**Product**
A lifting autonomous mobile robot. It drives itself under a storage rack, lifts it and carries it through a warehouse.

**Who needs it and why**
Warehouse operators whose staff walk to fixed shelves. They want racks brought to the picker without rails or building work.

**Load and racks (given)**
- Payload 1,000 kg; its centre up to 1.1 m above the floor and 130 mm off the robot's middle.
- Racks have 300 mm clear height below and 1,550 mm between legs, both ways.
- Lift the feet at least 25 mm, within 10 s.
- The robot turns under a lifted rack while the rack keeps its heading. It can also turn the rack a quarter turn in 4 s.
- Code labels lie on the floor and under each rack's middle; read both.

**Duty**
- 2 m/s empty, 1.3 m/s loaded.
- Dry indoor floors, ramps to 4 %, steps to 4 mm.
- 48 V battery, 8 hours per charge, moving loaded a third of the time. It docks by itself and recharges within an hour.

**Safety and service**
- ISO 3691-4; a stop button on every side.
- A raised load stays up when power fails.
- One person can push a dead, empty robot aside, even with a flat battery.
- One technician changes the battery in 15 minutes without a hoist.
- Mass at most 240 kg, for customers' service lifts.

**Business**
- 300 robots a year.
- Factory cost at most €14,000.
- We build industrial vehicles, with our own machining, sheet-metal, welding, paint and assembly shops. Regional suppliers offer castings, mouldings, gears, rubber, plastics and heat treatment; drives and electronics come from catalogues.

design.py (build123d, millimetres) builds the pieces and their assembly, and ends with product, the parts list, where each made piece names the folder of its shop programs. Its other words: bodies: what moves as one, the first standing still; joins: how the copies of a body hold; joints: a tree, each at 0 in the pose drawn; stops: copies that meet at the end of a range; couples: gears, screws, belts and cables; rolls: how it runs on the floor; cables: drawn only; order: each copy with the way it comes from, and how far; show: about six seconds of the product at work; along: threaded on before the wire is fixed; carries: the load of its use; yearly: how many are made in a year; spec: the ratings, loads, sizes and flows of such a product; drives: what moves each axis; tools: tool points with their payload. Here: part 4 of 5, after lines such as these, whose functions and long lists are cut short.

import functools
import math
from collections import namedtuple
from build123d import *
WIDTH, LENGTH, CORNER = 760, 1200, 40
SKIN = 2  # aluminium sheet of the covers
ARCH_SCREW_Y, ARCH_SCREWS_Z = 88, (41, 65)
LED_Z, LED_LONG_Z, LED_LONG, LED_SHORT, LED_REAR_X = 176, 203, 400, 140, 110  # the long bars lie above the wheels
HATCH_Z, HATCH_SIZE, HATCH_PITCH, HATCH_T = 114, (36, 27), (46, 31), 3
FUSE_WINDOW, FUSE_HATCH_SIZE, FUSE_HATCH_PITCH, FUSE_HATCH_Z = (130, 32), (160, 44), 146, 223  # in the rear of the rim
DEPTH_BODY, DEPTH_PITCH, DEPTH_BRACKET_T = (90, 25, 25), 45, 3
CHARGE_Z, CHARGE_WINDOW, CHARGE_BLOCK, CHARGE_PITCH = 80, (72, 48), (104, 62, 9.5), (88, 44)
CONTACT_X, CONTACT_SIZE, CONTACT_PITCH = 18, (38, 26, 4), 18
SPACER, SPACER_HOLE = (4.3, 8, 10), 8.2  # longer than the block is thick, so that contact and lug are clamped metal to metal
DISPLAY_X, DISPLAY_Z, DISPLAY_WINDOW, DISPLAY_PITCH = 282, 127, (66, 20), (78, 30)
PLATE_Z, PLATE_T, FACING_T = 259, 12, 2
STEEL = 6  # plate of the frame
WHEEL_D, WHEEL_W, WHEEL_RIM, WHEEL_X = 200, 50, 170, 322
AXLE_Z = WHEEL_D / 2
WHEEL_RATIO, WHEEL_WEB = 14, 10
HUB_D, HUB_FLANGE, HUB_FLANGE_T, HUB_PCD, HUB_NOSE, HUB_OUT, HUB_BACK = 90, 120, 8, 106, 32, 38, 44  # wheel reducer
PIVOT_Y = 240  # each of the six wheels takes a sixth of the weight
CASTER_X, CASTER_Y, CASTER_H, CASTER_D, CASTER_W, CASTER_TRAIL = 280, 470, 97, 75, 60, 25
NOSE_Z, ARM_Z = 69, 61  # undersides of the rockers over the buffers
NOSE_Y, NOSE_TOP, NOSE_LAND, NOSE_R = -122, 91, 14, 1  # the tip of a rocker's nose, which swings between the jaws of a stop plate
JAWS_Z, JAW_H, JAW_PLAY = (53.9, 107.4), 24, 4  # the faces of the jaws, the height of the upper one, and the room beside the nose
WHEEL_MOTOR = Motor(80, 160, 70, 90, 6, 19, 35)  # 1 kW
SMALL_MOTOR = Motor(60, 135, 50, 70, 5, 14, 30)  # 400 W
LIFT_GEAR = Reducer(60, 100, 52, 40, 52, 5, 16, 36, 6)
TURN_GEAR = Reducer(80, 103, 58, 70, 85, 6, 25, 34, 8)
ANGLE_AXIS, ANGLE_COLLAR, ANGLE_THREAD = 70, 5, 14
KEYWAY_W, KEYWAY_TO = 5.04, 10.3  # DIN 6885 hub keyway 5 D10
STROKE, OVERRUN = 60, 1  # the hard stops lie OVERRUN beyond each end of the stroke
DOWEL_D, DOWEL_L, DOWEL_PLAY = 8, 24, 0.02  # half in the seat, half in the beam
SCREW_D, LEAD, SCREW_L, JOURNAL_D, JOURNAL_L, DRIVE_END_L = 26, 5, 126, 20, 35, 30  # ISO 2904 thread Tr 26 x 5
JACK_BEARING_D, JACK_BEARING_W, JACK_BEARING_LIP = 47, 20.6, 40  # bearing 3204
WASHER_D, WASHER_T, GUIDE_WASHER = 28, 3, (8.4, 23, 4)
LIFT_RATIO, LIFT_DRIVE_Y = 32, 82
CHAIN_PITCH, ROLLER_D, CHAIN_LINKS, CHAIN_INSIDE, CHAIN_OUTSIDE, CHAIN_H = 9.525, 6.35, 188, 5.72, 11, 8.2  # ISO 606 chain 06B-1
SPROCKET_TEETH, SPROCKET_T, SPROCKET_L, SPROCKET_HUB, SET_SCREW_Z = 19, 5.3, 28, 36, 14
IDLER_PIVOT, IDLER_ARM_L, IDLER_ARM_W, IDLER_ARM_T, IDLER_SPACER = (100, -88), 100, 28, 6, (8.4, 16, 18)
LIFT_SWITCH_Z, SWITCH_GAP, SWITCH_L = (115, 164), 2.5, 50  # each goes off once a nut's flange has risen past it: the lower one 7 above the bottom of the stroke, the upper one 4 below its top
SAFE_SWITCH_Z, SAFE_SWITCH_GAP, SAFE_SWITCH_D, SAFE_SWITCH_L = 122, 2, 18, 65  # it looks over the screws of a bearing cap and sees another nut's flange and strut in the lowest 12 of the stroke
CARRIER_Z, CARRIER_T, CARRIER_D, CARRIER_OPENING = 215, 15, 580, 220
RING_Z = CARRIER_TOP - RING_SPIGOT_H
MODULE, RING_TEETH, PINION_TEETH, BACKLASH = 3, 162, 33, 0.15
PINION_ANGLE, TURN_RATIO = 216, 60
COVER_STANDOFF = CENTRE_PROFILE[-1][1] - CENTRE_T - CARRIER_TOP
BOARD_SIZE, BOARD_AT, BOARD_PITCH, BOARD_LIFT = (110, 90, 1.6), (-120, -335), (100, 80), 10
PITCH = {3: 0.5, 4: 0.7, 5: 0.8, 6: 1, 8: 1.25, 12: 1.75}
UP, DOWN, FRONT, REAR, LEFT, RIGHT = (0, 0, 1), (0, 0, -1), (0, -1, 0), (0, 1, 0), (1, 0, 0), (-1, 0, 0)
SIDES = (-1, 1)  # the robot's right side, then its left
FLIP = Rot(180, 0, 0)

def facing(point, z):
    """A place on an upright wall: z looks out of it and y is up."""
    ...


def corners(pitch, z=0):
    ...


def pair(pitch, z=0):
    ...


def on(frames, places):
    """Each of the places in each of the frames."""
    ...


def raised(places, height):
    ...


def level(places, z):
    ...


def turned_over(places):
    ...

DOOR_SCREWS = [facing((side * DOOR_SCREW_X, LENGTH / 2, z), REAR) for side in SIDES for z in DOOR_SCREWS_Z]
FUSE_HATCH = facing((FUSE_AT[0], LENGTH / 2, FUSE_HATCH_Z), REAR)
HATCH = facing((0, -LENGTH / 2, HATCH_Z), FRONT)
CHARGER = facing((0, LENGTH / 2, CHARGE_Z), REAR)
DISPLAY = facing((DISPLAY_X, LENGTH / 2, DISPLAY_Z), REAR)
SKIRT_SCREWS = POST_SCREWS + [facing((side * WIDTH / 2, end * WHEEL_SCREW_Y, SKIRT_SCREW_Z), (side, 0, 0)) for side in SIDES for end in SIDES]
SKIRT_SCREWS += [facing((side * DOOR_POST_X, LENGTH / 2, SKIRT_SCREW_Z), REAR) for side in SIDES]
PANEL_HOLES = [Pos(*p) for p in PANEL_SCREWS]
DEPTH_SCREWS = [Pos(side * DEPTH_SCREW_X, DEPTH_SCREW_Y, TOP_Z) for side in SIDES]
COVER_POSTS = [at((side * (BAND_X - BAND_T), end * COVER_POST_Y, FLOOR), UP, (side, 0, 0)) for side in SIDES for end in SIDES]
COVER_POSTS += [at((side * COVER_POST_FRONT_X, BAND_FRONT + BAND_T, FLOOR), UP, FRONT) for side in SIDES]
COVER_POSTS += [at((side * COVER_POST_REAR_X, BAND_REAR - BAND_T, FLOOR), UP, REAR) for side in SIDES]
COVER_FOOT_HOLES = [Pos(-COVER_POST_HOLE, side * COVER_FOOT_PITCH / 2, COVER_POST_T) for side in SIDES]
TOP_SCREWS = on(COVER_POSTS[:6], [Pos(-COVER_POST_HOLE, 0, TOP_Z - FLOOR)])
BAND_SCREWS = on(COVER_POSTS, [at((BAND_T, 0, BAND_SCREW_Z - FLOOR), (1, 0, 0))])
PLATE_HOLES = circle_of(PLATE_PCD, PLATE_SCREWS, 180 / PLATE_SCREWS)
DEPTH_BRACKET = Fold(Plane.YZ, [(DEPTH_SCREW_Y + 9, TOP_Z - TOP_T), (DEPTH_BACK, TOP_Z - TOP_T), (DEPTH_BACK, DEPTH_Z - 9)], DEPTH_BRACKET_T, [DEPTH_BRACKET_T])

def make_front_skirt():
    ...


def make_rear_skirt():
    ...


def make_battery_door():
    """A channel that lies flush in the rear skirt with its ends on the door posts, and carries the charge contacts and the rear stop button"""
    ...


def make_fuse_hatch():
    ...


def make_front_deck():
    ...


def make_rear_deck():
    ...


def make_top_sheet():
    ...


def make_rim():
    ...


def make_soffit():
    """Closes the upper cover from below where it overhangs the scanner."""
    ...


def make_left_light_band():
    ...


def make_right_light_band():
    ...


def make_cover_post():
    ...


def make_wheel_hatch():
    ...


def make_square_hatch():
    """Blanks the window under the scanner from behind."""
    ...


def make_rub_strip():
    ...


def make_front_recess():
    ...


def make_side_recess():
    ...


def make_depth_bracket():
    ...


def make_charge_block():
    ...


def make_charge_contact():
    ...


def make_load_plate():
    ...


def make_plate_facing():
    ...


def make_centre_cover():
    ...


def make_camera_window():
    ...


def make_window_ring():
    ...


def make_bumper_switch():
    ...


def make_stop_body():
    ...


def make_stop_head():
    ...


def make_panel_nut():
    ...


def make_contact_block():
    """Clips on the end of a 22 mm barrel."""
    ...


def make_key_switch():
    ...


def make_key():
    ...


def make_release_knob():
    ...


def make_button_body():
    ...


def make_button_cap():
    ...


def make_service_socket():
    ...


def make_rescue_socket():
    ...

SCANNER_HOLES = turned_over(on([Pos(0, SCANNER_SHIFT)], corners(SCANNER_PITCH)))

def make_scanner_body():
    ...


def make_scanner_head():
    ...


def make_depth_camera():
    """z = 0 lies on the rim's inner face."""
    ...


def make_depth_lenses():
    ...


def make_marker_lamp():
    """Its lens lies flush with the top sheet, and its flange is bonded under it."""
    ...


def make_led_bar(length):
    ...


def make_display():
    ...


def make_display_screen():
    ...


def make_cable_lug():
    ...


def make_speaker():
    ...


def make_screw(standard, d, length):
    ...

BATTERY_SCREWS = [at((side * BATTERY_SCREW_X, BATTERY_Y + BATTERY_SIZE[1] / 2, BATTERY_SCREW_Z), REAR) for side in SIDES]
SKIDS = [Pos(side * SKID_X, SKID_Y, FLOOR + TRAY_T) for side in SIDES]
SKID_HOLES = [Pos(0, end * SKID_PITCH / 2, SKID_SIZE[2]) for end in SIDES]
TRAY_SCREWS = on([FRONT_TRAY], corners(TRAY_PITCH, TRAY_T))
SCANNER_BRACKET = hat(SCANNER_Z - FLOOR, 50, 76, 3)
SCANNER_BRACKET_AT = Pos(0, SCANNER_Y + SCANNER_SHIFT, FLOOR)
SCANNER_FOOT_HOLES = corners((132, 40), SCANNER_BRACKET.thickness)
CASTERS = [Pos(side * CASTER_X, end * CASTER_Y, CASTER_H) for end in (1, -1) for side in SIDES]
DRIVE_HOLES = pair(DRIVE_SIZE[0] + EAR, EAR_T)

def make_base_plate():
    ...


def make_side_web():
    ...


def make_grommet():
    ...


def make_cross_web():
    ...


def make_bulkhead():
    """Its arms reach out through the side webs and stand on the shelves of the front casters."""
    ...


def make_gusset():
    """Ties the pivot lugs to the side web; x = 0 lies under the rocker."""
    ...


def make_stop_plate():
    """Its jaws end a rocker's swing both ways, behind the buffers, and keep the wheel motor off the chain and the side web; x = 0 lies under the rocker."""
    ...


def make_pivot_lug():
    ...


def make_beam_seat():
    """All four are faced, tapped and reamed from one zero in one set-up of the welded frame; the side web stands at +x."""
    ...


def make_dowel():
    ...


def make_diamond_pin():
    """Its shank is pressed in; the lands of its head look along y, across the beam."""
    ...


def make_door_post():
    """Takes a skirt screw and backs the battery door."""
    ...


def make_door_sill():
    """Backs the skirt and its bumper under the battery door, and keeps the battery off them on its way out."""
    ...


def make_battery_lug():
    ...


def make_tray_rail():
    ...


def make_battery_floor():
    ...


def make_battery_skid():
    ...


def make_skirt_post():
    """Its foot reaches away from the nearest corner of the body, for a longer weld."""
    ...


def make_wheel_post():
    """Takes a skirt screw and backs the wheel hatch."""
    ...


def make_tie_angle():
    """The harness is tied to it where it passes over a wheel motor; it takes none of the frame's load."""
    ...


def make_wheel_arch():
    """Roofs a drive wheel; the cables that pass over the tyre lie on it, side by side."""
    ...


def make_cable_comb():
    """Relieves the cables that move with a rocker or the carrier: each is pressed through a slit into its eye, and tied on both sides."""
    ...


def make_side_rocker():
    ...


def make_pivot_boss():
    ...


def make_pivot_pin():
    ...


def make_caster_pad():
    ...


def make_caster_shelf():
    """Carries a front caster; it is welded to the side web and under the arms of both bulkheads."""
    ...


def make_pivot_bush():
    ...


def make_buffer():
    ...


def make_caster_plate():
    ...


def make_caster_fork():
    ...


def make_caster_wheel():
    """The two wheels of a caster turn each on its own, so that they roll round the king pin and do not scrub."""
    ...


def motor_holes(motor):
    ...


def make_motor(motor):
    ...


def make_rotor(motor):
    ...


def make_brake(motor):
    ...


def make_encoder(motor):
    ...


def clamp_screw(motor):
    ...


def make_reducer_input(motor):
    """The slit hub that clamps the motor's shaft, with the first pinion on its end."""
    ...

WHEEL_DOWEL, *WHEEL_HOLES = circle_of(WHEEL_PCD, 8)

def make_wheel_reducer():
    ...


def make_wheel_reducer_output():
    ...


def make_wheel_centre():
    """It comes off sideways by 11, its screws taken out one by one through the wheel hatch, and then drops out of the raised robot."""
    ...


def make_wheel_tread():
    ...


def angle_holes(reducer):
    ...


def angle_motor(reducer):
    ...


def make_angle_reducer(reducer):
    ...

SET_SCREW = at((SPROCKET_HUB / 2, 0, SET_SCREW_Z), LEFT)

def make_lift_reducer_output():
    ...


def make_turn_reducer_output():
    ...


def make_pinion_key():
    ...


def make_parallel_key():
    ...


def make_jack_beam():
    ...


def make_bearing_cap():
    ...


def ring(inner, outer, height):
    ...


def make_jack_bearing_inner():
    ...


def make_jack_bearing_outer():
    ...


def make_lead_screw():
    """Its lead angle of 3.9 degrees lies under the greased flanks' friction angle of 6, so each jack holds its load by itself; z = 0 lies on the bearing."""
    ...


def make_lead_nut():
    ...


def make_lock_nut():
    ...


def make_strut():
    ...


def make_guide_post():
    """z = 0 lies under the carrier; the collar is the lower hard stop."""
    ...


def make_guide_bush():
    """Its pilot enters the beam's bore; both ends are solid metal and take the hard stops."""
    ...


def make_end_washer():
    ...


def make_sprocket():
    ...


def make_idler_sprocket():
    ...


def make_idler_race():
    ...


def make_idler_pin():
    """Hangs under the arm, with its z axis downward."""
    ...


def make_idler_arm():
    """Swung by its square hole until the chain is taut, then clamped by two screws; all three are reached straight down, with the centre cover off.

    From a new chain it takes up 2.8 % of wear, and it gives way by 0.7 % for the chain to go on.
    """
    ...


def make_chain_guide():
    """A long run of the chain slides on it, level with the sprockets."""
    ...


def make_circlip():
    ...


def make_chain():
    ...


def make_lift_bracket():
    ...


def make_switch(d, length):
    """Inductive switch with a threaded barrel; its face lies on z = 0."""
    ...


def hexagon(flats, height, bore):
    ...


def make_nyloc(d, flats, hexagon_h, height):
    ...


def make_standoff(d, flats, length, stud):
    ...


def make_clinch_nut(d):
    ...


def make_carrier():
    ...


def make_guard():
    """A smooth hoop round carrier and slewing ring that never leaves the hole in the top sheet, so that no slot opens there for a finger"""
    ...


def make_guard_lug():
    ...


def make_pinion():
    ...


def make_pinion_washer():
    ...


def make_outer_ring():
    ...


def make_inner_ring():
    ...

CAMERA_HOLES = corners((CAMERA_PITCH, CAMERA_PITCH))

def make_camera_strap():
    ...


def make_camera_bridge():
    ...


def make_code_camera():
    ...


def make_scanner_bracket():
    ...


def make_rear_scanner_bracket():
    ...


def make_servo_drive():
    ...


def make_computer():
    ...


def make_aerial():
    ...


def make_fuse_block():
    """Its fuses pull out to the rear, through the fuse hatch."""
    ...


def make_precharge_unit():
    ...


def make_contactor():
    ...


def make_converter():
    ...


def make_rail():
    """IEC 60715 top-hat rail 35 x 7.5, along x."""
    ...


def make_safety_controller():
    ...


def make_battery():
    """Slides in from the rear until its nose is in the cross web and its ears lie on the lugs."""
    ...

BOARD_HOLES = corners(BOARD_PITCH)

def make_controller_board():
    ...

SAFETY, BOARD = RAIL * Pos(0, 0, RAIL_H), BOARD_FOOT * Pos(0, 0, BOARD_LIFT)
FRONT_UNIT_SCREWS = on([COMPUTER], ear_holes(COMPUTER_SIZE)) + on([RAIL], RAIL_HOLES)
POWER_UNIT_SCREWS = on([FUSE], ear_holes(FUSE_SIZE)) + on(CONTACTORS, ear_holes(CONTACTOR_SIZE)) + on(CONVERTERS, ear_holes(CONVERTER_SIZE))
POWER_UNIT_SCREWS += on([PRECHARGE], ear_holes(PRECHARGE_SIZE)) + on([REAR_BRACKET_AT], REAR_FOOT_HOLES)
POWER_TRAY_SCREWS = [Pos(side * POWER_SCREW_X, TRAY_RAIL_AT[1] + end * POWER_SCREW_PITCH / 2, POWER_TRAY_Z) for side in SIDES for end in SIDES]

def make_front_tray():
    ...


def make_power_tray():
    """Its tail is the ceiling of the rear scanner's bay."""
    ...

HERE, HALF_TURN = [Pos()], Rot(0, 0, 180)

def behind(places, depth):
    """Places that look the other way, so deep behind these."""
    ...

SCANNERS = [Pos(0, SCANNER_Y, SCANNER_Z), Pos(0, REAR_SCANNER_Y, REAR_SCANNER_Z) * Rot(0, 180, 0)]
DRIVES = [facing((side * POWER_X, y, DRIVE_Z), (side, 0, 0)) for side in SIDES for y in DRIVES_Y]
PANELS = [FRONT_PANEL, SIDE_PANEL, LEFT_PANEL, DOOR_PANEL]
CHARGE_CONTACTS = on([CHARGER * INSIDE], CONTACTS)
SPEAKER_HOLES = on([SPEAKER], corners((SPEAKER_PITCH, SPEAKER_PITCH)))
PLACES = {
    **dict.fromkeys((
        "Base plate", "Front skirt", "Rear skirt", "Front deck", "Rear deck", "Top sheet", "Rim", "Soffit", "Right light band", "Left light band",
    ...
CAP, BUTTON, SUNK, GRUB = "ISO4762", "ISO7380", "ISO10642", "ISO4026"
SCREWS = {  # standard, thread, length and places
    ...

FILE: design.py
    "Scanner screw": (CAP, 5, 10, raised(on(SCANNERS, SCANNER_HOLES), SCANNER_BRACKET.thickness)),
    "Scanner bracket screw": (CAP, 5, 8, on([SCANNER_BRACKET_AT], SCANNER_FOOT_HOLES)),
    "Depth camera screw": (CAP, 3, 8, behind(on(PLACES["Depth camera"], pair(DEPTH_PITCH)), DEPTH_BODY[2] + DEPTH_BRACKET.thickness)),
    "Depth bracket screw": (BUTTON, 3, 6, DEPTH_SCREWS),
    "Battery screw": (CAP, 6, 8, BATTERY_SCREWS),
    "Skid screw": (SUNK, 5, 20, on(SKIDS, SKID_HOLES)),
    "Door screw": (BUTTON, 5, 8, DOOR_SCREWS),
    "Fuse hatch screw": (BUTTON, 3, 6, on([FUSE_HATCH], pair(FUSE_HATCH_PITCH, SKIN))),
    "Drive screw": (CAP, 4, 6, on(DRIVES, DRIVE_HOLES)),
    "Front tray screw": (CAP, 5, 8, TRAY_SCREWS),
    "Power tray screw": (CAP, 5, 8, POWER_TRAY_SCREWS),
    "Front unit screw": (BUTTON, 4, 6, FRONT_UNIT_SCREWS),
    "Power unit screw": (CAP, 4, 10, POWER_UNIT_SCREWS),
    "Board screw": (CAP, 3, 6, raised(on([BOARD], BOARD_HOLES), BOARD_SIZE[2])),
    "Post screw": (CAP, 6, 10, on(COVER_POSTS, COVER_FOOT_HOLES)),
    "Skirt screw": (BUTTON, 6, 8, sorted(SKIRT_SCREWS, key=lambda place: place.position.Y > 0)),
    "Wheel hatch screw": (BUTTON, 5, 8, [facing((side * WIDTH / 2, ARCH_SCREW_Y, z), (side, 0, 0)) for side in SIDES for z in ARCH_SCREWS_Z]),
    "Square hatch screw": (BUTTON, 3, 6, on([HATCH], corners(HATCH_PITCH))),
    "Recess screw": (BUTTON, 5, 10, on(PANELS, PANEL_HOLES)),
    "Display screw": (BUTTON, 3, 8, on([DISPLAY], corners(DISPLAY_PITCH))),
    "Speaker screw": (BUTTON, 3, 10, SPEAKER_HOLES),
    "Charge block screw": (BUTTON, 5, 12, on([CHARGER], corners(CHARGE_PITCH))),
    "Contact screw": (SUNK, 4, 25, on(CHARGE_CONTACTS, pair(CONTACT_PITCH, CONTACT_SIZE[2]))),
    "Band screw": (BUTTON, 4, 8, BAND_SCREWS),
    "Top screw": (SUNK, 4, 8, TOP_SCREWS),
}
PLACES.update({name: entry[3] for name, entry in SCREWS.items()})


def placed(name, piece):
    return [place * piece for place in PLACES[name]]


def screws(name):
    return placed(name, make_screw(*SCREWS[name][:3]))


if __name__ == "__main__":
    assembly = Compound(children=[
        *placed("Base plate", make_base_plate()),  # Base plate
        *placed("Front skirt", make_front_skirt()),  # Front skirt
        *placed("Rear skirt", make_rear_skirt()),  # Rear skirt
        *placed("Front deck", make_front_deck()),  # Front deck
        *placed("Rear deck", make_rear_deck()),  # Rear deck
        *placed("Top sheet", make_top_sheet()),  # Top sheet
        *placed("Rim", make_rim()),  # Rim
        *placed("Soffit", make_soffit()),  # Soffit
        *placed("Right light band", make_right_light_band()),  # Right light band
        *placed("Left light band", make_left_light_band()),  # Left light band
        *placed("Depth bracket", make_depth_bracket()),  # Depth bracket
        *placed("Centre cover", make_centre_cover()),  # Centre cover
        *placed("Front tray", make_front_tray()),  # Front tray
        *placed("Power tray", make_power_tray()),  # Power tray
        *placed("Side web", make_side_web()),  # Side web
        *placed("Cross web", make_cross_web()),  # Cross web
        *placed("Bulkhead", make_bulkhead()),  # Bulkhead
        *placed("Caster shelf", make_caster_shelf()),  # Caster shelf
        *placed("Gusset", make_gusset()),  # Gusset
        *placed("Stop plate", make_stop_plate()),  # Stop plate
        *placed("Pivot lug", make_pivot_lug()),  # Pivot lug
        *placed("Beam seat", make_beam_seat()),  # Beam seat
        *placed("Skirt post", make_skirt_post()),  # Skirt post
        *placed("Wheel post", make_wheel_post()),  # Wheel post
        *placed("Door post", make_door_post()),  # Door post
        *placed("Door sill", make_door_sill()),  # Door sill
        *placed("Battery lug", make_battery_lug()),  # Battery lug
        *placed("Tray rail", make_tray_rail()),  # Tray rail
        *placed("Battery floor", make_battery_floor()),  # Battery floor
        *placed("Battery skid", make_battery_skid()),  # Battery skid
        *placed("Battery door", make_battery_door()),  # Battery door
        *placed("Dowel", make_dowel()),  # Dowel
        *placed("Diamond pin", make_diamond_pin()),  # Diamond pin
        *placed("Tie angle", make_tie_angle()),  # Tie angle
        *placed("Wheel arch", make_wheel_arch()),  # Wheel arch
        *placed("Cable comb", make_cable_comb()),  # Cable comb
        *placed("Buffer", make_buffer()),  # Buffer
        *placed("Grommet", make_grommet()),  # Grommet
        *placed("Side rocker", make_side_rocker()),  # Side rocker
        *placed("Pivot boss", make_pivot_boss()),  # Pivot boss
        *placed("Pivot bush", make_pivot_bush()),  # Pivot bush
        *placed("Pivot pin", make_pivot_pin()),  # Pivot pin
        *placed("Caster pad", make_caster_pad()),  # Caster pad
        *placed("Caster plate", make_caster_plate()),  # Caster plate
        *placed("Caster fork", make_caster_fork()),  # Caster fork
        *placed("Caster wheel", make_caster_wheel()),  # Caster wheel
        *placed("Caster nut", make_nyloc(8, 13, 6.8, 9.2)),  # Caster nut
        *placed("Wheel reducer", make_wheel_reducer()),  # Wheel reducer
        *placed("Wheel reducer output", make_wheel_reducer_output()),  # Wheel reducer output
        *placed("Wheel centre", make_wheel_centre()),  # Wheel centre
        *placed("Wheel tread", make_wheel_tread()),  # Wheel tread
        *placed("Wheel reducer input", make_reducer_input(WHEEL_MOTOR)),  # Wheel reducer input
        *placed("Wheel stator", make_motor(WHEEL_MOTOR)),  # Wheel stator
        *placed("Wheel rotor", make_rotor(WHEEL_MOTOR)),  # Wheel rotor
        *placed("Wheel brake", make_brake(WHEEL_MOTOR)),  # Wheel brake
        *placed("Wheel encoder", make_encoder(WHEEL_MOTOR)),  # Wheel encoder
        *placed("Jack beam", make_jack_beam()),  # Jack beam
        *placed("Jack bearing outer", make_jack_bearing_outer()),  # Jack bearing outer
        *placed("Jack bearing inner", make_jack_bearing_inner()),  # Jack bearing inner
        *placed("Lock nut", make_lock_nut()),  # Lock nut
        *placed("Bearing cap", make_bearing_cap()),  # Bearing cap
        *placed("Lead screw", make_lead_screw()),  # Lead screw
        *placed("Lead nut", make_lead_nut()),  # Lead nut
        *placed("Strut", make_strut()),  # Strut
        *placed("Guide bush", make_guide_bush()),  # Guide bush
        *placed("Guide post", make_guide_post()),  # Guide post
        *placed("Guide washer", ring(*GUIDE_WASHER)),  # Guide washer
        *placed("End washer", make_end_washer()),  # End washer
        *placed("Parallel key", make_parallel_key()),  # Parallel key
        *placed("Sprocket", make_sprocket()),  # Sprocket
        *placed("Chain", make_chain()),  # Chain
        *placed("Chain guide", make_chain_guide()),  # Chain guide
        *placed("Idler spacer", ring(*IDLER_SPACER)),  # Idler spacer
        *placed("Idler arm", make_idler_arm()),  # Idler arm
        *placed("Idler washer", ring(*GUIDE_WASHER)),  # Idler washer
        *placed("Idler pin", make_idler_pin()),  # Idler pin
        *placed("Idler race", make_idler_race()),  # Idler race
        *placed("Idler sprocket", make_idler_sprocket()),  # Idler sprocket
        *placed("Circlip", make_circlip()),  # Circlip
        *placed("Lift bracket", make_lift_bracket()),  # Lift bracket
        *placed("Lift reducer", make_angle_reducer(LIFT_GEAR)),  # Lift reducer
        *placed("Lift reducer output", make_lift_reducer_output()),  # Lift reducer output
        *placed("Lift reducer input", make_reducer_input(SMALL_MOTOR)),  # Lift reducer input
        *placed("Servo stator", make_motor(SMALL_MOTOR)),  # Servo stator
        *placed("Servo rotor", make_rotor(SMALL_MOTOR)),  # Servo rotor
        *placed("Servo brake", make_brake(SMALL_MOTOR)),  # Servo brake
        *placed("Servo encoder", make_encoder(SMALL_MOTOR)),  # Servo encoder
        *placed("Turn reducer", make_angle_reducer(TURN_GEAR)),  # Turn reducer
        *placed("Turn reducer output", make_turn_reducer_output()),  # Turn reducer output
        *placed("Turn reducer input", make_reducer_input(SMALL_MOTOR)),  # Turn reducer input
        *placed("Pinion", make_pinion()),  # Pinion
        *placed("Pinion key", make_pinion_key()),  # Pinion key
        *placed("Pinion washer", make_pinion_washer()),  # Pinion washer
        *placed("Carrier", make_carrier()),  # Carrier
        *placed("Guard", make_guard()),  # Guard
        *placed("Guard lug", make_guard_lug()),  # Guard lug
        *placed("Camera strap", make_camera_strap()),  # Camera strap
        *placed("Outer ring", make_outer_ring()),  # Outer ring
        *placed("Inner ring", make_inner_ring()),  # Inner ring
        *placed("Load plate", make_load_plate()),  # Load plate
        *placed("Plate facing", make_plate_facing()),  # Plate facing
        *placed("Cover standoff", make_standoff(4, 7, COVER_STANDOFF, 8)),  # Cover standoff
        *placed("Camera window", make_camera_window()),  # Camera window
        *placed("Window ring", make_window_ring()),  # Window ring
        *placed("Inductive switch", make_switch(12, SWITCH_L)),  # Inductive switch
        *placed("Switch nut", hexagon(18, 6, 12)),  # Switch nut
        *placed("Safe switch", make_switch(SAFE_SWITCH_D, SAFE_SWITCH_L)),  # Safe switch
        *placed("Safe switch nut", hexagon(24, 4, SAFE_SWITCH_D)),  # Safe switch nut
        *placed("Camera bridge", make_camera_bridge()),  # Camera bridge
        *placed("Code camera", make_code_camera()),  # Code camera
        *placed("Scanner bracket", make_scanner_bracket()),  # Scanner bracket
        *placed("Rear scanner bracket", make_rear_scanner_bracket()),  # Rear scanner bracket
        *placed("Scanner body", make_scanner_body()),  # Scanner body
        *placed("Scanner head", make_scanner_head()),  # Scanner head
        *placed("Depth camera", make_depth_camera()),  # Depth camera
        *placed("Depth lenses", make_depth_lenses()),  # Depth lenses
        *placed("Battery", make_battery()),  # Battery
        *placed("Servo drive", make_servo_drive()),  # Servo drive
        *placed("Computer", make_computer()),  # Computer
        *placed("Aerial", make_aerial()),  # Aerial
        *placed("Rail", make_rail()),  # Rail
        *placed("Safety controller", make_safety_controller()),  # Safety controller
        *placed("Controller board", make_controller_board()),  # Controller board
        *placed("Board standoff", make_standoff(3, 5.5, BOARD_LIFT, 6)),  # Board standoff
        *placed("Board clinch nut", make_clinch_nut(3)),  # Board clinch nut
        *placed("Front clinch nut", make_clinch_nut(4)),  # Front clinch nut
        *placed("Power clinch nut", make_clinch_nut(4)),  # Power clinch nut
        *placed("Fuse block", make_fuse_block()),  # Fuse block
        *placed("Fuse hatch", make_fuse_hatch()),  # Fuse hatch
        *placed("Rim clinch nut", make_clinch_nut(3)),  # Rim clinch nut
        *placed("Precharge unit", make_precharge_unit()),  # Precharge unit
        *placed("Contactor", make_contactor()),  # Contactor

        *placed("Converter 24 V", make_converter()),  # Converter 24 V
        *placed("Converter 12 V", make_converter()),  # Converter 12 V
        *placed("Cover post", make_cover_post()),  # Cover post
        *placed("Wheel hatch", make_wheel_hatch()),  # Wheel hatch
        *placed("Square hatch", make_square_hatch()),  # Square hatch
        *placed("Rub strip", make_rub_strip()),  # Rub strip
        *placed("Bumper switch", make_bumper_switch()),  # Bumper switch
        *placed("Front recess", make_front_recess()),  # Front recess
        *placed("Side recess", make_side_recess()),  # Side recess
        *placed("Stop body", make_stop_body()),  # Stop body
        *placed("Stop head", make_stop_head()),  # Stop head
        *placed("Key switch", make_key_switch()),  # Key switch
        *placed("Key", make_key()),  # Key
        *placed("Release switch", make_key_switch()),  # Release switch
        *placed("Release knob", make_release_knob()),  # Release knob
        *placed("Rescue socket", make_rescue_socket()),  # Rescue socket
        *placed("Contact block", make_contact_block()),  # Contact block
        *placed("Panel nut", make_panel_nut()),  # Panel nut
        *placed("Reset button", make_button_body()),  # Reset button
        *placed("Reset cap", make_button_cap()),  # Reset cap
        *placed("Start button", make_button_body()),  # Start button
        *placed("Start cap", make_button_cap()),  # Start cap
        *placed("Button nut", hexagon(19, 2.5, 16)),  # Button nut
        *placed("Service socket", make_service_socket()),  # Service socket
        *placed("Display", make_display()),  # Display
        *placed("Display screen", make_display_screen()),  # Display screen
        *placed("Speaker", make_speaker()),  # Speaker
        *placed("Speaker nut", make_nyloc(3, 5.5, 2.4, 4)),  # Speaker nut
        *placed("Charge block", make_charge_block()),  # Charge block
        *placed("Charge contact", make_charge_contact()),  # Charge contact
        *placed("Contact spacer", ring(*SPACER)),  # Contact spacer
        *placed("Cable lug", make_cable_lug()),  # Cable lug
        *placed("Contact nut", make_nyloc(4, 7, 3.2, 5)),  # Contact nut
        *placed("Marker lamp", make_marker_lamp()),  # Marker lamp
        *placed("Long LED bar", make_led_bar(LED_LONG)),  # Long LED bar
        *placed("Short LED bar", make_led_bar(LED_SHORT)),  # Short LED bar
        *screws("Tie screw"),  # Tie screw
        *screws("Arch screw"),  # Arch screw
        *screws("Comb screw"),  # Comb screw
        *screws("Keeper screw"),  # Keeper screw
        *screws("Caster screw"),  # Caster screw
        *screws("Hub screw"),  # Hub screw
        *screws("Wheel motor screw"),  # Wheel motor screw
        *screws("Wheel clamp screw"),  # Wheel clamp screw
        *screws("Servo clamp screw"),  # Servo clamp screw
        *screws("Wheel screw"),  # Wheel screw
        *screws("Beam screw"),  # Beam screw
        *screws("Cap screw"),  # Cap screw
        *screws("Nut screw"),  # Nut screw
        *screws("Bush screw"),  # Bush screw
        *screws("End screw"),  # End screw
        *screws("Set screw"),  # Set screw
        *screws("Idler screw"),  # Idler screw
        *screws("Lift bracket screw"),  # Lift bracket screw
        *screws("Lift reducer screw"),  # Lift reducer screw
        *screws("Servo screw"),  # Servo screw
        *screws("Turn reducer screw"),  # Turn reducer screw
        *screws("Strut screw"),  # Strut screw
        *screws("Guide screw"),  # Guide screw
        *screws("Ring screw"),  # Ring screw
        *screws("Plate screw"),  # Plate screw
        *screws("Centre screw"),  # Centre screw
        *screws("Window screw"),  # Window screw
        *screws("Strap screw"),  # Strap screw
        *screws("Camera screw"),  # Camera screw
        *screws("Bridge screw"),  # Bridge screw
        *screws("Scanner screw"),  # Scanner screw
        *screws("Scanner bracket screw"),  # Scanner bracket screw
        *screws("Depth camera screw"),  # Depth camera screw
        *screws("Depth bracket screw"),  # Depth bracket screw
        *screws("Battery screw"),  # Battery screw
        *screws("Drive screw"),  # Drive screw
        *screws("Front tray screw"),  # Front tray screw
        *screws("Power tray screw"),  # Power tray screw
        *screws("Front unit screw"),  # Front unit screw
        *screws("Power unit screw"),  # Power unit screw
        *screws("Board screw"),  # Board screw
        *screws("Post screw"),  # Post screw
        *screws("Skirt screw"),  # Skirt screw
        *screws("Wheel hatch screw"),  # Wheel hatch screw
        *screws("Square hatch screw"),  # Square hatch screw
        *screws("Recess screw"),  # Recess screw
        *screws("Display screw"),  # Display screw
        *screws("Speaker screw"),  # Speaker screw
        *screws("Charge block screw"),  # Charge block screw
        *screws("Contact screw"),  # Contact screw
        *screws("Band screw"),  # Band screw
        *screws("Top screw"),  # Top screw
        *screws("Pinion screw"),  # Pinion screw
        *screws("Arm screw"),  # Arm screw
        *screws("Chain guide screw"),  # Chain guide screw
        *screws("Guard screw"),  # Guard screw
        *screws("Skid screw"),  # Skid screw
        *screws("Door screw"),  # Door screw
        *screws("Fuse hatch screw"),  # Fuse hatch screw
    ])


# What each piece is
S235, SHEET, ALLOY = "mild steel S235", "aluminium 5052-H32", "aluminium 6061-T6"
NAVY, FRAME_BLACK, ORANGE, BLACK, DARK_GREY = "#252c38 paint", "#1b1d20 paint", "#f0901a plastic", "#141414 plastic", "#484848 plastic"
ZINC, BRIGHT, MOTOR_BLACK, ANODISED_BLACK = "zinc steel", "stainless steel", "#202226 paint", "#141414 anodised aluminium"
FRAME_PIECES = ("Base plate", "Side web", "Cross web", "Bulkhead", "Gusset", "Stop plate", "Pivot lug", "Beam seat", "Skirt post", "Wheel post", "Door post", "Door sill")
WEB_PIECES = ("Caster shelf", "Battery lug", "Tray rail")


def made(material, finish, *names):
    return {name: {"folder": name.lower().replace(" ", "_"), "material": material, "finish": finish} for name in names}


def part(finish, material, grams, *threads):
    return {"finish": finish, "material": material, "grams": grams, **({"threads": sum(threads, [])} if threads else {})}


def unit(sold_as, parts):
    return {name: {"bought": sold_as, **entry} for name, entry in parts.items()}


def xyz(vector):
    return [round(v, 3) + 0 for v in vector]


def threads(places, d, length, male=False, pitch=None):
    """Threads of a bought part, each down the z axis of its place."""
    return [{"male": male, "d": d, "pitch": pitch or PITCH[d], "from": xyz(p.position), "to": xyz((p * Pos(0, 0, -length)).position)} for p in places]


def servo(name, sold_as, stator, rotor, brake, encoder):
    return unit(sold_as, {
        f"{name} stator": part(MOTOR_BLACK, "aluminium", stator), f"{name} rotor": part("steel", "steel", rotor),
        f"{name} brake": part(MOTOR_BLACK, "steel", brake), f"{name} encoder": part(BLACK, "aluminium", encoder),
    })


def clamp_thread(motor):
    return threads(raised([clamp_screw(motor)], -5.5), 4, 10)


def angle_reducer(name, reducer, ratio, rating, case, output):
    tapped = threads(angle_holes(reducer), reducer.screw, ANGLE_THREAD) + threads(on(turned_over([angle_motor(reducer)]), motor_holes(SMALL_MOTOR)), 5, 12)
    return unit(f"right-angle planetary reducer, frame {reducer.size}, {ratio}:1, {rating}, keyed shaft {reducer.shaft}", {
        name: part("aluminium", "aluminium", case, tapped),
        f"{name} output": part("steel", "steel", output, threads([Pos(0, 0, reducer.reach)], reducer.thread, ANGLE_THREAD)),
        f"{name} input": part("steel", "steel", 90, clamp_thread(SMALL_MOTOR)),
    })


def standoff(d, length, stud, grams):
    return part("brass", "brass", grams, threads(HERE, d, stud, True), threads([Pos(0, 0, length)], d, 2 * d + 1))


PANEL_THREAD = threads(HERE, 22, 9, True, 1)
BUTTON_BODY = part(BRIGHT, "stainless steel", 14, threads(HERE, 16, 12, True, 1))
PIECES = {
    **made(S235, FRAME_BLACK, *FRAME_PIECES, *WEB_PIECES, "Pivot boss", "Caster pad"),
    **made("structural steel S355", FRAME_BLACK, "Side rocker"),
    **made("wear steel 450 HB", "blackened steel", "End washer"),
    **made(S235, ZINC, "Lift bracket", "Bearing cap", "Cover post", "Depth bracket", "Idler arm", "Pinion washer"),
    **made("steel C45", "steel", "Pivot pin", "Guide post"),
    **made("steel C45", "blackened steel", "Idler pin"),
    **made("alloy steel 42CrMo4", "steel", "Pinion"),
    **made(ALLOY, "aluminium", "Jack beam", "Strut", "Carrier"),
    **made(ALLOY, "#757a80 anodised aluminium", "Load plate"),
    **made(ALLOY, ANODISED_BLACK, "Front recess", "Side recess"),
    **made(SHEET, NAVY, "Front skirt", "Rear skirt", "Front deck", "Rear deck", "Top sheet", "Rim", "Soffit", "Wheel hatch", "Square hatch", "Battery door", "Fuse hatch"),
    **made(SHEET, FRAME_BLACK, "Guard", "Guard lug"),
    **made(SHEET, "aluminium", "Front tray", "Power tray", "Scanner bracket", "Camera bridge", "Camera strap", "Window ring", "Battery floor", "Rear scanner bracket", "Tie angle", "Wheel arch"),
    **made("acrylic", "#fe8612 plastic", "Right light band", "Left light band"),
    **made("acrylic", "clear", "Camera window"),
    **made("ABS", DARK_GREY, "Centre cover"),
    **made("rubber NBR", "#484848 rubber", "Plate facing"),
    **made("rubber NBR", "black rubber", "Rub strip"),
    **made("acetal (POM)", BLACK, "Charge block", "Cable comb", "Chain guide", "Battery skid"),
    **made("copper", "nickel", "Charge contact"),
    **made("FR4", "green", "Controller board"),
    **servo("Wheel", "servo motor 48 V 1 kW, 3.18 N m, 3000 rpm, frame 80, with spring brake of 4 N m and two-channel safety encoder", 2400, 700, 550, 150),
    **servo("Servo", "servo motor 48 V 400 W, 1.27 N m, 3000 rpm, frame 60, with spring brake of 1.3 N m and multi-turn absolute encoder", 950, 300, 330, 120),
    **unit(f"planetary wheel reducer {WHEEL_RATIO}:1, two helical stages, with main bearings and oil seal", {
        "Wheel reducer": part("steel", "steel", 1600, threads(on(behind(HERE, HUB_BACK), motor_holes(WHEEL_MOTOR)), WHEEL_MOTOR.screw, 15)),
        "Wheel reducer output": part("steel", "steel", 1100, threads(raised(WHEEL_HOLES, HUB_OUT), 6, 12)),
        "Wheel reducer input": part("steel", "steel", 140, clamp_thread(WHEEL_MOTOR)),
    }),
    **angle_reducer("Lift reducer", LIFT_GEAR, LIFT_RATIO, "60 N m, 1.5 kN radial", 1150, 470),
    **angle_reducer("Turn reducer", TURN_GEAR, TURN_RATIO, "120 N m, 4 kN radial on taper roller bearings", 2000, 1000),
    **unit(f"drive wheel {WHEEL_D} x {WHEEL_W}, polyurethane tyre on cast iron, 700 kg", {"Wheel centre": part(MOTOR_BLACK, "cast iron", 2300), "Wheel tread": part("#2a2a2a rubber", "polyurethane", 520)}),
    **unit(f"low twin-wheel swivel castor {CASTER_D}, wheels on their own ball bearings, 400 kg", {
        "Caster plate": part(ZINC, "steel", 340), "Caster fork": part(ZINC, "steel", 640), "Caster wheel": part("#2a2a2a plastic", "polyurethane", 250),
    }),
    **unit("flanged composite bush 25 x 28 x 16.5, flange 35", {"Pivot bush": part("bronze", "steel", 20)}),
    **unit("rubber buffer 20 x 25, stud M6 cut to 6", {"Buffer": part("black rubber", "rubber", 16, threads(HERE, 6, STEEL, True))}),
    **unit("rubber grommet for a hole of 8 in a wall of 6, bore 4.5", {"Grommet": part("black rubber", "rubber", 0.5)}),
    **unit(f"lead screw Tr {SCREW_D} x {LEAD} with machined end and greased bronze flange nut, self-locking, 9 kN", {
        "Lead screw": part("steel", "steel", 600, threads([Pos(0, 0, -JACK_BEARING_W)], JOURNAL_D, JOURNAL_L - JACK_BEARING_W, True, 1)),
        "Lead nut": part("bronze", "bronze", 420),
    }),
    **unit("double-row angular contact ball bearing 3204-2RS", {"Jack bearing inner": part("steel", "steel", 55), "Jack bearing outer": part("steel", "steel", 105)}),
    **unit("slotted lock nut KM4 M20x1, self-locking", {"Lock nut": part("blackened steel", "steel", 20, threads(HERE, JOURNAL_D, 6, False, 1))}),
    **unit("flanged guide bush 20 x 32 x 90, solid bronze with graphite plugs", {"Guide bush": part("bronze", "bronze", 420)}),
    **unit("hardened thick washer DIN 6340 M8, 23 x 4", {"Guide washer": part("blackened steel", "steel", 11)}),
    **unit("hardened clamping washer DIN 6340 M8", {"Idler washer": part("blackened steel", "steel", 11)}),
    **unit("steel spacer sleeve 16 x 8.4 x 18", {"Idler spacer": part(ZINC, "steel", 20)}),
    **unit("parallel key DIN6885 B 8 x 7 x 28", {"Pinion key": part("steel", "steel", 12)}),
    **unit("parallel key DIN6885 A 5 x 5 x 25", {"Parallel key": part("steel", "steel", 5)}),
    **unit("sprocket 06B-1, 19 teeth, hub turned to 36, bore 16, keyway 5", {"Sprocket": part("blackened steel", "steel", 230, threads([SET_SCREW], 5, SPROCKET_HUB / 2 - KEYWAY_TO))}),
    **unit(f"roller chain 06B-1, simplex, {CHAIN_LINKS} pitches", {"Chain": part("blackened steel", "steel", 740)}),
    **unit("idler sprocket 06B-1, 19 teeth, on a ball bearing 6004", {"Idler sprocket": part("blackened steel", "steel", 140), "Idler race": part("steel", "steel", 25)}),
    **unit("shaft circlip DIN 471 20 x 1.2, groove 19 x 1.3", {"Circlip": part("blackened steel", "spring steel", 1.3)}),
    **unit(f"sealed four-point slewing bearing {CARRIER_D}, internal gear m{MODULE}, {RING_TEETH} teeth", {
        "Outer ring": part("steel", "steel", 7200), "Inner ring": part("steel", "steel", 7100, threads(level(PLATE_HOLES, PLATE_Z - RING_Z), 8, 18)),
    }),
    **unit("male-female hexagon standoff M4 x 30 + 8", {"Cover standoff": standoff(4, COVER_STANDOFF, 8, 10)}),
    **unit("male-female hexagon standoff M3 x 10 + 6", {"Board standoff": standoff(3, BOARD_LIFT, 6, 2)}),
    **unit("inductive proximity switch M12, 24 V, PNP, 6 mm on all metals (factor 1)", {"Inductive switch": part("nickel", "brass", 25, threads(HERE, 12, SWITCH_L, True, 1))}),
    **unit("fail-safe inductive switch M18, 24 V, PL d, two tested outputs, 8 mm on steel and 4 on bronze", {
        "Safe switch": part("nickel", "brass", 60, threads(HERE, SAFE_SWITCH_D, SAFE_SWITCH_L, True, 1)),
    }),
    **unit("hex lock nut M18x1, 24 across flats, 4 high", {"Safe switch nut": part("nickel", "brass", 8, threads([FLIP], SAFE_SWITCH_D, 4, False, 1))}),
    **unit(f"hardened and ground diamond locating pin {DOWEL_D} x {DOWEL_L}, press-in shank p6", {"Diamond pin": part("steel", "steel", 8)}),
    **unit("code camera 5 V 2 W, USB, with ring light", {"Code camera": part(BLACK, "aluminium", 110, threads(turned_over(CAMERA_HOLES), 3, 8))}),
    **unit("safety laser scanner 24 V 4 W, PL d, class 1, 3 m, with switched fields", {"Scanner body": part(BLACK, "aluminium", 450, threads(SCANNER_HOLES, 5, 9)), "Scanner head": part(BLACK, "PC", 150)}),
    **unit("stereo depth camera 5 V 3 W, USB", {
        "Depth camera": part("#c8701a paint", "aluminium", 70, threads(behind(pair(DEPTH_PITCH), DEPTH_BODY[2]), 3, 6)), "Depth lenses": part("#10141c plastic", "glass", 3),
    }),
    **unit("lithium iron phosphate battery pack 48 V 40 Ah, 200 A peak, with fuse, protection board, thermistors, charge switch and on-off input", {"Battery": part("#30343a paint", "steel", 20000)}),
    **unit("servo drive 48 V, 30 A, 75 A peak, 24 V logic supply, CAN, safe stop 1, safe torque off, brake output with release input", {"Servo drive": part(ANODISED_BLACK, "aluminium", 380)}),
    **unit("fanless navigation computer 12 V 25 W with inertial sensor, radio and two aerials", {"Computer": part(ANODISED_BLACK, "aluminium", 900), "Aerial": part(BLACK, "ABS", 15)}),
    **unit("top-hat rail IEC 60715 35 x 7.5", {"Rail": part(ZINC, "steel", 26)}),
    **unit("safety controller 24 V 5 W, PL e, with speed and direction monitor for two encoders, and rail clip", {"Safety controller": part("#e8c51a plastic", "PC", 430)}),
    **unit("fuse block 58 V with plug-in fuses of 70, 10 and 5 A, branch fuses of 2 x 50 and 2 x 20 A, and minus bar", {"Fuse block": part(BLACK, "PA6", 420)}),
    **unit("precharge unit 48 V: resistor 22 ohm 25 W, force-guided relay with coil 24 V, and voltage check", {"Precharge unit": part("aluminium", "aluminium", 110)}),
    **unit("DC contactor 48 V 150 A, coil 24 V, with mirror contact", {"Contactor": part(BLACK, "PA6", 200)}),
    **unit("DC-DC converter 48 V to 24 V, 200 W", {"Converter 24 V": part("aluminium", "aluminium", 330)}),
    **unit("DC-DC converter 48 V to 12 V, 100 W", {"Converter 12 V": part("aluminium", "aluminium", 300)}),
    **unit("pressure-sensitive bumper strip 24 V, 6 x 6, switching travel 1.5, self-adhesive", {"Bumper switch": part(ORANGE, "TPE", 65)}),
    **unit("emergency stop button 22 mm, latching, twist to release", {"Stop body": part(BLACK, "PA6", 16, PANEL_THREAD), "Stop head": part(ORANGE, "PA6", 14)}),
    **unit("key selector switch 22 mm, with key", {"Key switch": part(BLACK, "zinc", 45, PANEL_THREAD), "Key": part("#55585c plastic", "brass", 12)}),
    **unit("selector switch 22 mm, two positions", {"Release switch": part(BLACK, "PA6", 16, PANEL_THREAD), "Release knob": part(BLACK, "PA6", 5)}),
    **unit("two-pole panel socket 22 mm, 24 V 5 A, keyed", {"Rescue socket": part(BLACK, "PA6", 18, threads(HERE, 22, 12, True, 1))}),
    **unit("clip-on switch contact block 24 V 6 A, two channels", {"Contact block": part("#606468 plastic", "PA6", 25)}),
    **unit("panel ring nut M22x1", {"Panel nut": part(BLACK, "PA6", 2, threads(HERE, 22, 5, False, 1))}),
    **unit("push button 16 mm, 24 V, grey", {"Reset button": BUTTON_BODY, "Reset cap": part("#55585c plastic", "PC", 2)}),
    **unit("push button 16 mm, 24 V, orange", {"Start button": BUTTON_BODY, "Start cap": part(ORANGE, "PC", 2)}),
    **unit("hex lock nut M16x1, 19 across flats, 2.5 high", {"Button nut": part("nickel", "brass", 2, threads([FLIP], 16, 2.5, False, 1))}),
    **unit("RJ45 panel socket 22 mm", {"Service socket": part(BLACK, "PA6", 18, threads(HERE, 22, 12, True, 1))}),
    **unit("serial LCD module 5 V 0.3 W", {"Display": part(BLACK, "ABS", 50, threads(corners(DISPLAY_PITCH), 3, 8)), "Display screen": part("#24382c plastic", "glass", 10)}),
    **unit("loudspeaker 52 mm, 8 ohm, 3 W", {"Speaker": part(BLACK, "steel", 90)}),
    **unit("two-hole crimp cable lug 10 mm2, M4", {"Cable lug": part("tin", "copper", 9)}),
    **unit("brass spacer sleeve 8 x 4.3 x 10", {"Contact spacer": part("brass", "brass", 3)}),
    **unit("LED marker lamp 24 V 1 W, self-adhesive", {"Marker lamp": part(ORANGE, "PC", 8)}),
    **unit("LED bar 24 V 4 W, 400 long, self-adhesive", {"Long LED bar": part("orange, lit", "aluminium", 55)}),
    **unit("LED bar 24 V 1.5 W, 140 long, self-adhesive", {"Short LED bar": part("orange, lit", "aluminium", 20)}),
    "Caster nut": {"bought": "ISO7040 M8"},
    "Switch nut": {"bought": "ISO4035 M12x1"},
    "Speaker nut": {"bought": "ISO10511 M3"},
    "Contact nut": {"bought": "ISO10511 M4"},
    "Board clinch nut": {"bought": "CLINCH M3"},
    "Rim clinch nut": {"bought": "CLINCH M3"},
    "Dowel": {"bought": f"ISO2338 {DOWEL_D}x{DOWEL_L}"},
    "Front clinch nut": {"bought": "CLINCH M4"},
    "Power clinch nut": {"bought": "CLINCH M4"},
    **{name: {"bought": f"{standard} M{d}x{length}", "finish": BRIGHT if standard == BUTTON else "blackened steel"} for name, (standard, d, length, _) in SCREWS.items()},
}
PIECES["End screw"]["finish"] = "blackened steel"  # class 10.9: four of them hold the upper hard stop


def copies(*names, share=0, of=1):
    """The copies of these pieces, or one of so many equal shares of them."""
    return [f"{name}-{k + 1}" for name in names for k in range(len(PLACES[name])) if k * of // len(PLACES[name]) == share]


def place_of(copy):
    name, number = copy.rsplit("-", 1)
    return PLACES[name][int(number) - 1]


def axis_of(copy):
    return xyz(place_of(copy).z_axis.direction)


# What moves as one
HANDS = ("right", "left")
CASTER_NAMES = ("rear right", "rear left", "front right", "front left")
CASTER_MOUNTS = ("right rocker", "left rocker", "chassis", "chassis")
LOWER, UPPER = {"share": 0, "of": 2}, {"share": 1, "of": 2}  # of the servo motors, cameras and windows: on the chassis, on the carrier
SERVO_FIXED = ("Servo stator", "Servo brake", "Servo encoder", "Servo screw")
BODIES = {"chassis": ["Base plate-1"]}
for k, hand in enumerate(HANDS):
    BODIES[f"{hand} rocker"] = (
        copies("Side rocker", "Wheel reducer", "Hub screw", "Wheel stator", "Wheel brake", "Wheel encoder", "Wheel motor screw", share=k, of=2)
        + copies("Pivot boss", "Pivot bush", "Caster pad", share=k, of=2) + copies("Caster plate", "Caster screw", "Caster nut", share=k, of=4)
    )
    BODIES[f"{hand} wheel"] = copies("Wheel tread", "Wheel centre", "Wheel reducer output", "Wheel screw", share=k, of=2)
    BODIES[f"{hand} wheel rotor"] = copies("Wheel rotor", "Wheel reducer input", "Wheel clamp screw", share=k, of=2)
for k, corner in enumerate(CASTER_NAMES):
    BODIES[f"{corner} swivel"] = [f"Caster fork-{k + 1}"]
    BODIES.update({f"{corner} caster {n}": [copy] for n, copy in enumerate(copies("Caster wheel", share=k, of=4), 1)})
    BODIES[f"jack {k + 1}"] = copies("Lead screw", "Jack bearing inner", "Lock nut", share=k, of=4) + [f"{name}-{k + 1}" for name in ("Sprocket", "Set screw", "Parallel key")]
BODIES.update({
    "lift shaft": ["Lift reducer output-1", "Sprocket-5", "Set screw-5", "Parallel key-5"],
    "lift rotor": ["Servo rotor-1", "Lift reducer input-1", "Servo clamp screw-1"],
    "idler": ["Idler sprocket-1"],
    "carrier": (
        copies("Carrier", "Strut", "Strut screw", "Lead nut", "Nut screw", "Guide post", "Guide washer", "Guide screw", "Outer ring", "Ring screw", "Turn reducer", "Turn reducer screw")
        + copies("Guard", "Guard lug", "Guard screw", "End washer", "End screw")
        + copies("Camera strap", "Strap screw", "Cover standoff", "Centre cover", "Centre screw", "Window ring")
        + copies(*SERVO_FIXED, "Code camera", "Camera screw", "Camera window", "Window screw", **UPPER) + copies("Inductive switch", "Switch nut", share=2, of=3)
    ),
    "plate": copies("Load plate", "Plate facing", "Plate screw", "Inner ring"),
    "pinion": copies("Pinion", "Turn reducer output", "Pinion key", "Pinion washer", "Pinion screw"),
    "turn rotor": ["Servo rotor-2", "Turn reducer input-1", "Servo clamp screw-2"],
})


def joined(how, these, those):
    """Joins each of these to its share of those."""
    return [[copy, those[k * len(those) // len(these)], how] for k, copy in enumerate(these)]


ROCKERS = copies("Side rocker")
# Steel is joined by MIG fillets of 4, the bulkheads to the base plate from between them; the aluminium covers are TIG welded and dressed flush.
JOINS = (
    joined("weld", copies(*FRAME_PIECES[1:]), ["Base plate-1"])
    + [[copy, web, "weld"] for copy in copies("Cross web", "Bulkhead") for web in copies("Side web")]
    + joined("weld", copies("Gusset"), copies("Side web")) + joined("weld", copies("Stop plate"), copies("Side web")) + joined("weld", copies("Beam seat"), copies("Side web") * 2)
    + [join for name in WEB_PIECES for join in joined("weld", copies(name), copies("Side web"))] + joined("weld", copies("Guard lug"), ["Guard-1"])
    + [[lug, gusset, "weld"] for k in (0, 1) for lug in copies("Pivot lug", share=k, of=2) for gusset in copies("Gusset", share=k, of=2)]
    + joined("weld", copies("Pivot boss"), ROCKERS) + joined("weld", copies("Caster pad"), ROCKERS)
    + [[shelf, bulkhead, "weld"] for shelf in copies("Caster shelf") for bulkhead in copies("Bulkhead")]
    + joined("weld", copies("Front deck", "Rear deck", "Top sheet", "Soffit"), copies("Front skirt", "Rear skirt", "Rim", "Rim"))
    + joined("press", copies("Pivot bush"), copies("Pivot boss")) + joined("press", copies("Rim clinch nut"), ["Rim-1"])
    + joined("press", copies("Dowel"), copies("Beam seat")[::2]) + joined("press", copies("Diamond pin"), copies("Beam seat")[1::2])
    + joined("press", copies("Board clinch nut", "Front clinch nut"), ["Front tray-1"]) + joined("press", copies("Power clinch nut"), ["Power tray-1"])
    + joined("clamp", copies("Wheel reducer input", "Lift reducer input", "Turn reducer input"), copies("Wheel rotor", "Servo rotor"))
    + joined("snap", ["Circlip-1"], ["Idler pin-1"])
    + joined("clamp", copies("Contact block", "Safety controller"), copies("Stop body", "Key switch", "Release switch", "Rail"))
    + joined("glue", copies("Plate facing", "Rub strip", "Bumper switch", "Marker lamp"), copies("Load plate", "Base plate", "Base plate", "Front skirt", "Rear skirt", "Top sheet", "Top sheet"))
    + joined("glue", copies("Front recess", "Side recess"), copies("Front skirt", "Rear skirt", "Rear skirt", "Battery door"))  # both screws lie along one edge; the bond takes a blow on the stop button
    + [join for name in ("Long LED bar", "Short LED bar") for join in joined("glue", copies(name), copies("Right light band", "Left light band"))]
)


def hinge(name, parent, copy, axis=None, **more):
    """A hinge on the z axis of that copy."""
    return {"name": name, "type": "hinge", "on": parent, "moves": name, "at": xyz(place_of(copy).position), "axis": list(axis or axis_of(copy)), **more}


def swing(corner_z, jaw_z):
    """How far a rocker turns before a corner of its nose meets a jaw of the stop plate."""
    reach, drop = PIVOT_Y - NOSE_Y - NOSE_R, AXLE_Z - corner_z
    return round(math.degrees(math.asin((AXLE_Z - jaw_z) / math.hypot(drop, reach)) - math.atan2(drop, reach)), 1)


SIDE_SWING = [swing(NOSE_TOP, JAWS_Z[1]), swing(NOSE_Z, JAWS_Z[0])]
# The plate comes down to 4 above the cover, close enough to pinch, and the light band hides both flanks from the scanners, so their fields do not guard it.
#   The plate sinks and turns, and the robot spins, only in marked areas that are closed to people (ISO 3691-4), under a warning tone; any stop button halts it.
# The frame stands on four points, the side pins and the front casters. It twists by 1 under 270 N at a caster, so that under load all six wheels follow the floor.
# The casters take steps of 5 at 0.1 m/s or more under load. At the worst a bulkhead's arm bears 110 MPa, and the chord over a motor 130.
JOINTS = [
    {"name": "lift", "type": "slide", "on": "chassis", "moves": "carrier", "at": [0, 0, CARRIER_Z], "axis": list(UP), "range": [-OVERRUN, STROKE + OVERRUN]},
    hinge("plate", "carrier", "Inner ring-1"),
    hinge("pinion", "carrier", "Pinion-1"),
    hinge("turn rotor", "carrier", "Servo rotor-2"),
    hinge("lift shaft", "chassis", "Sprocket-5"),
    hinge("lift rotor", "chassis", "Servo rotor-1"),
    hinge("idler", "chassis", "Idler sprocket-1"),
]
HARD_STOPS = [
    {"joint": "lift", "at": -OVERRUN, "between": ["Guide post-1", "Guide bush-1"]},
    {"joint": "lift", "at": STROKE + OVERRUN, "between": ["End washer-1", "Guide bush-1"]},
]
# The gearing is listed from each axis back to its motor; the power flows the other way
COUPLES = [
    {"follows": "pinion", "drive": "plate", "ratio": RING_TEETH / PINION_TEETH, "between": ["Pinion-1", "Inner ring-1"]},
    {"follows": "turn rotor", "drive": "pinion", "ratio": TURN_RATIO, "between": ["Turn reducer input-1", "Turn reducer output-1"], "unit": True},
    *[{"follows": f"jack {k}", "drive": "lift", "ratio": -360 / LEAD, "between": [f"Lead screw-{k}", f"Lead nut-{k}"], "unit": True} for k in (1, 2, 3, 4)],
    *[{"follows": f"jack {k}", "drive": "jack 1", "ratio": 1, "between": [f"Sprocket-{k}", "Sprocket-1"], "belt": "Chain-1"} for k in (2, 3, 4)],
    {"follows": "lift shaft", "drive": "jack 4", "between": ["Sprocket-5", "Sprocket-4"], "belt": "Chain-1", "crossed": True},
    {"follows": "idler", "drive": "jack 1", "between": ["Idler sprocket-1", "Sprocket-1"], "belt": "Chain-1", "crossed": True},
    {"follows": "lift rotor", "drive": "lift shaft", "ratio": LIFT_RATIO, "between": ["Lift reducer input-1", "Lift reducer output-1"], "unit": True},
]
MOTOR_SPEED = 3000 * 360 / 60  # degrees a second
# At rated motor torque the lift gives 17 kN, the plate 320 N m and a wheel 42 N m. The lift's drive limits its current to 20 kN: 17 MPa on the bushes' ends at a hard stop.
# At the plate's peak its reducer gives 102 N m and bears 2.2 kN; the pinion's key takes 97 MPa.
AXES = [
    {"joint": "lift", "by": ["Servo stator-1", "Servo rotor-1"], "rated": 17000, "peak": 20000, "speed": round(MOTOR_SPEED / LIFT_RATIO * LEAD / 360, 1), "brake": True},
    {"joint": "plate", "by": ["Servo stator-2", "Servo rotor-2"], "rated": 300, "peak": 500, "speed": round(MOTOR_SPEED / TURN_RATIO * PINION_TEETH / RING_TEETH), "brake": True},
]
for k, hand in enumerate(HANDS, 1):
    JOINTS += [
        hinge(f"{hand} rocker", "chassis", f"Pivot boss-{k}", LEFT, range=SIDE_SWING, holds_by="load"),
        hinge(f"{hand} wheel", f"{hand} rocker", f"Wheel tread-{k}", LEFT),
        hinge(f"{hand} wheel rotor", f"{hand} rocker", f"Wheel rotor-{k}", LEFT),
    ]
    HARD_STOPS += [{"joint": f"{hand} rocker", "at": angle, "between": [f"Side rocker-{k}", f"Stop plate-{k}"]} for angle in SIDE_SWING]
    COUPLES.append({"follows": f"{hand} wheel rotor", "drive": f"{hand} wheel", "ratio": WHEEL_RATIO, "between": [f"Wheel reducer input-{k}", f"Wheel reducer output-{k}"], "unit": True})
    AXES.append({"joint": f"{hand} wheel", "by": [f"Wheel stator-{k}", f"Wheel rotor-{k}"], "rated": 40, "peak": 100, "speed": round(MOTOR_SPEED / WHEEL_RATIO), "brake": True})
for k, (corner, mount) in enumerate(zip(CASTER_NAMES, CASTER_MOUNTS), 1):
    JOINTS += [hinge(f"{corner} swivel", mount, f"Caster fork-{k}"), hinge(f"jack {k}", "chassis", f"Lead screw-{k}")]
    JOINTS += [hinge(name, f"{corner} swivel", BODIES[name][0], LEFT) for name in (f"{corner} caster 1", f"{corner} caster 2")]


# Order of assembly
OVER = 320  # from above the whole robot


def put(these, way=UP, travel=OVER):
    return [{"put": these, "from": list(way), "travel": travel}]


def first(these):
    return [{"put": these}]


def axially(these, travel=60, way=1):
    """Copies that come in down their own z axes, or up them: one step for each direction."""
    ways = {}
    for copy in these:
        ways.setdefault(tuple(way * v + 0 for v in axis_of(copy)), []).append(copy)
    return [step for direction, alike in ways.items() for step in put(alike, direction, travel)]


def in_turn(*names, **share):
    """Screws and nuts, one kind after the other."""
    return [step for name in names for step in axially(copies(name, **share))]


def group(name, steps, way=UP, travel=OVER):
    return [{"group": name, "steps": steps}] + put([f"@{name}"], way, travel)


def opposite(way):
    return [-v + 0 for v in way]


def jack_beam_steps(end):
    mine, steps = {"share": end, "of": 2}, []
    steps += first(copies("Jack beam", **mine))
    for k in (2 * end, 2 * end + 1):
        steps += put(copies("Jack bearing outer", "Jack bearing inner", share=k, of=4), UP, 40)
    steps += in_turn("Bearing cap", "Cap screw", "Guide bush", "Bush screw", **mine)
    for k in (2 * end, 2 * end + 1):
        jack = {"share": k, "of": 4}
        steps += group(f"jack {k + 1}", first(copies("Lead screw", "Lead nut", **jack)) + put(copies("Strut", **jack), UP, 120) + in_turn("Nut screw", **jack), UP, 160)
        steps += put(copies("Lock nut", **jack), DOWN, 60) + axially([f"Parallel key-{k + 1}"], 20) + put([f"Sprocket-{k + 1}"], DOWN, 40) + axially([f"Set screw-{k + 1}"], 20)
    return steps + put(copies("Guide post", **mine), UP, 200) + in_turn("End washer", "End screw", **mine)


def servo_steps(share):
    motor = copies("Servo stator", "Servo rotor", "Servo brake", "Servo encoder", **share)
    return put(motor, LEFT, 50) + in_turn("Servo screw", "Servo clamp screw", **share)


def caster_steps(k):
    mine = {"share": k, "of": 4}
    steps = put(copies("Caster plate", "Caster fork", "Caster wheel", **mine), DOWN, CASTER_H)
    for nut in copies("Caster nut", **mine):  # held under the plate from the side
        steps += put([nut], LEFT if place_of(nut).position.X > CASTERS[k].position.X else RIGHT, 30)
    return steps + in_turn("Caster screw", **mine)


def rocker_steps(k):
    """Welds a rocker, bushes it and bolts on its caster, reducer and wheel."""
    mine, out = {"share": k, "of": 2}, axis_of(f"Wheel reducer-{k + 1}")
    return (
        first([ROCKERS[k]]) + in_turn("Pivot boss", **mine) + put(copies("Caster pad", **mine), DOWN, 60) + in_turn("Pivot bush", **mine) + caster_steps(k)
        + put(copies("Wheel reducer", "Wheel reducer output", "Wheel reducer input", **mine), opposite(out), 120) + in_turn("Hub screw", **mine)
        + put(copies("Wheel centre", "Wheel tread", **mine), out, 80) + in_turn("Wheel screw", **mine)
    )
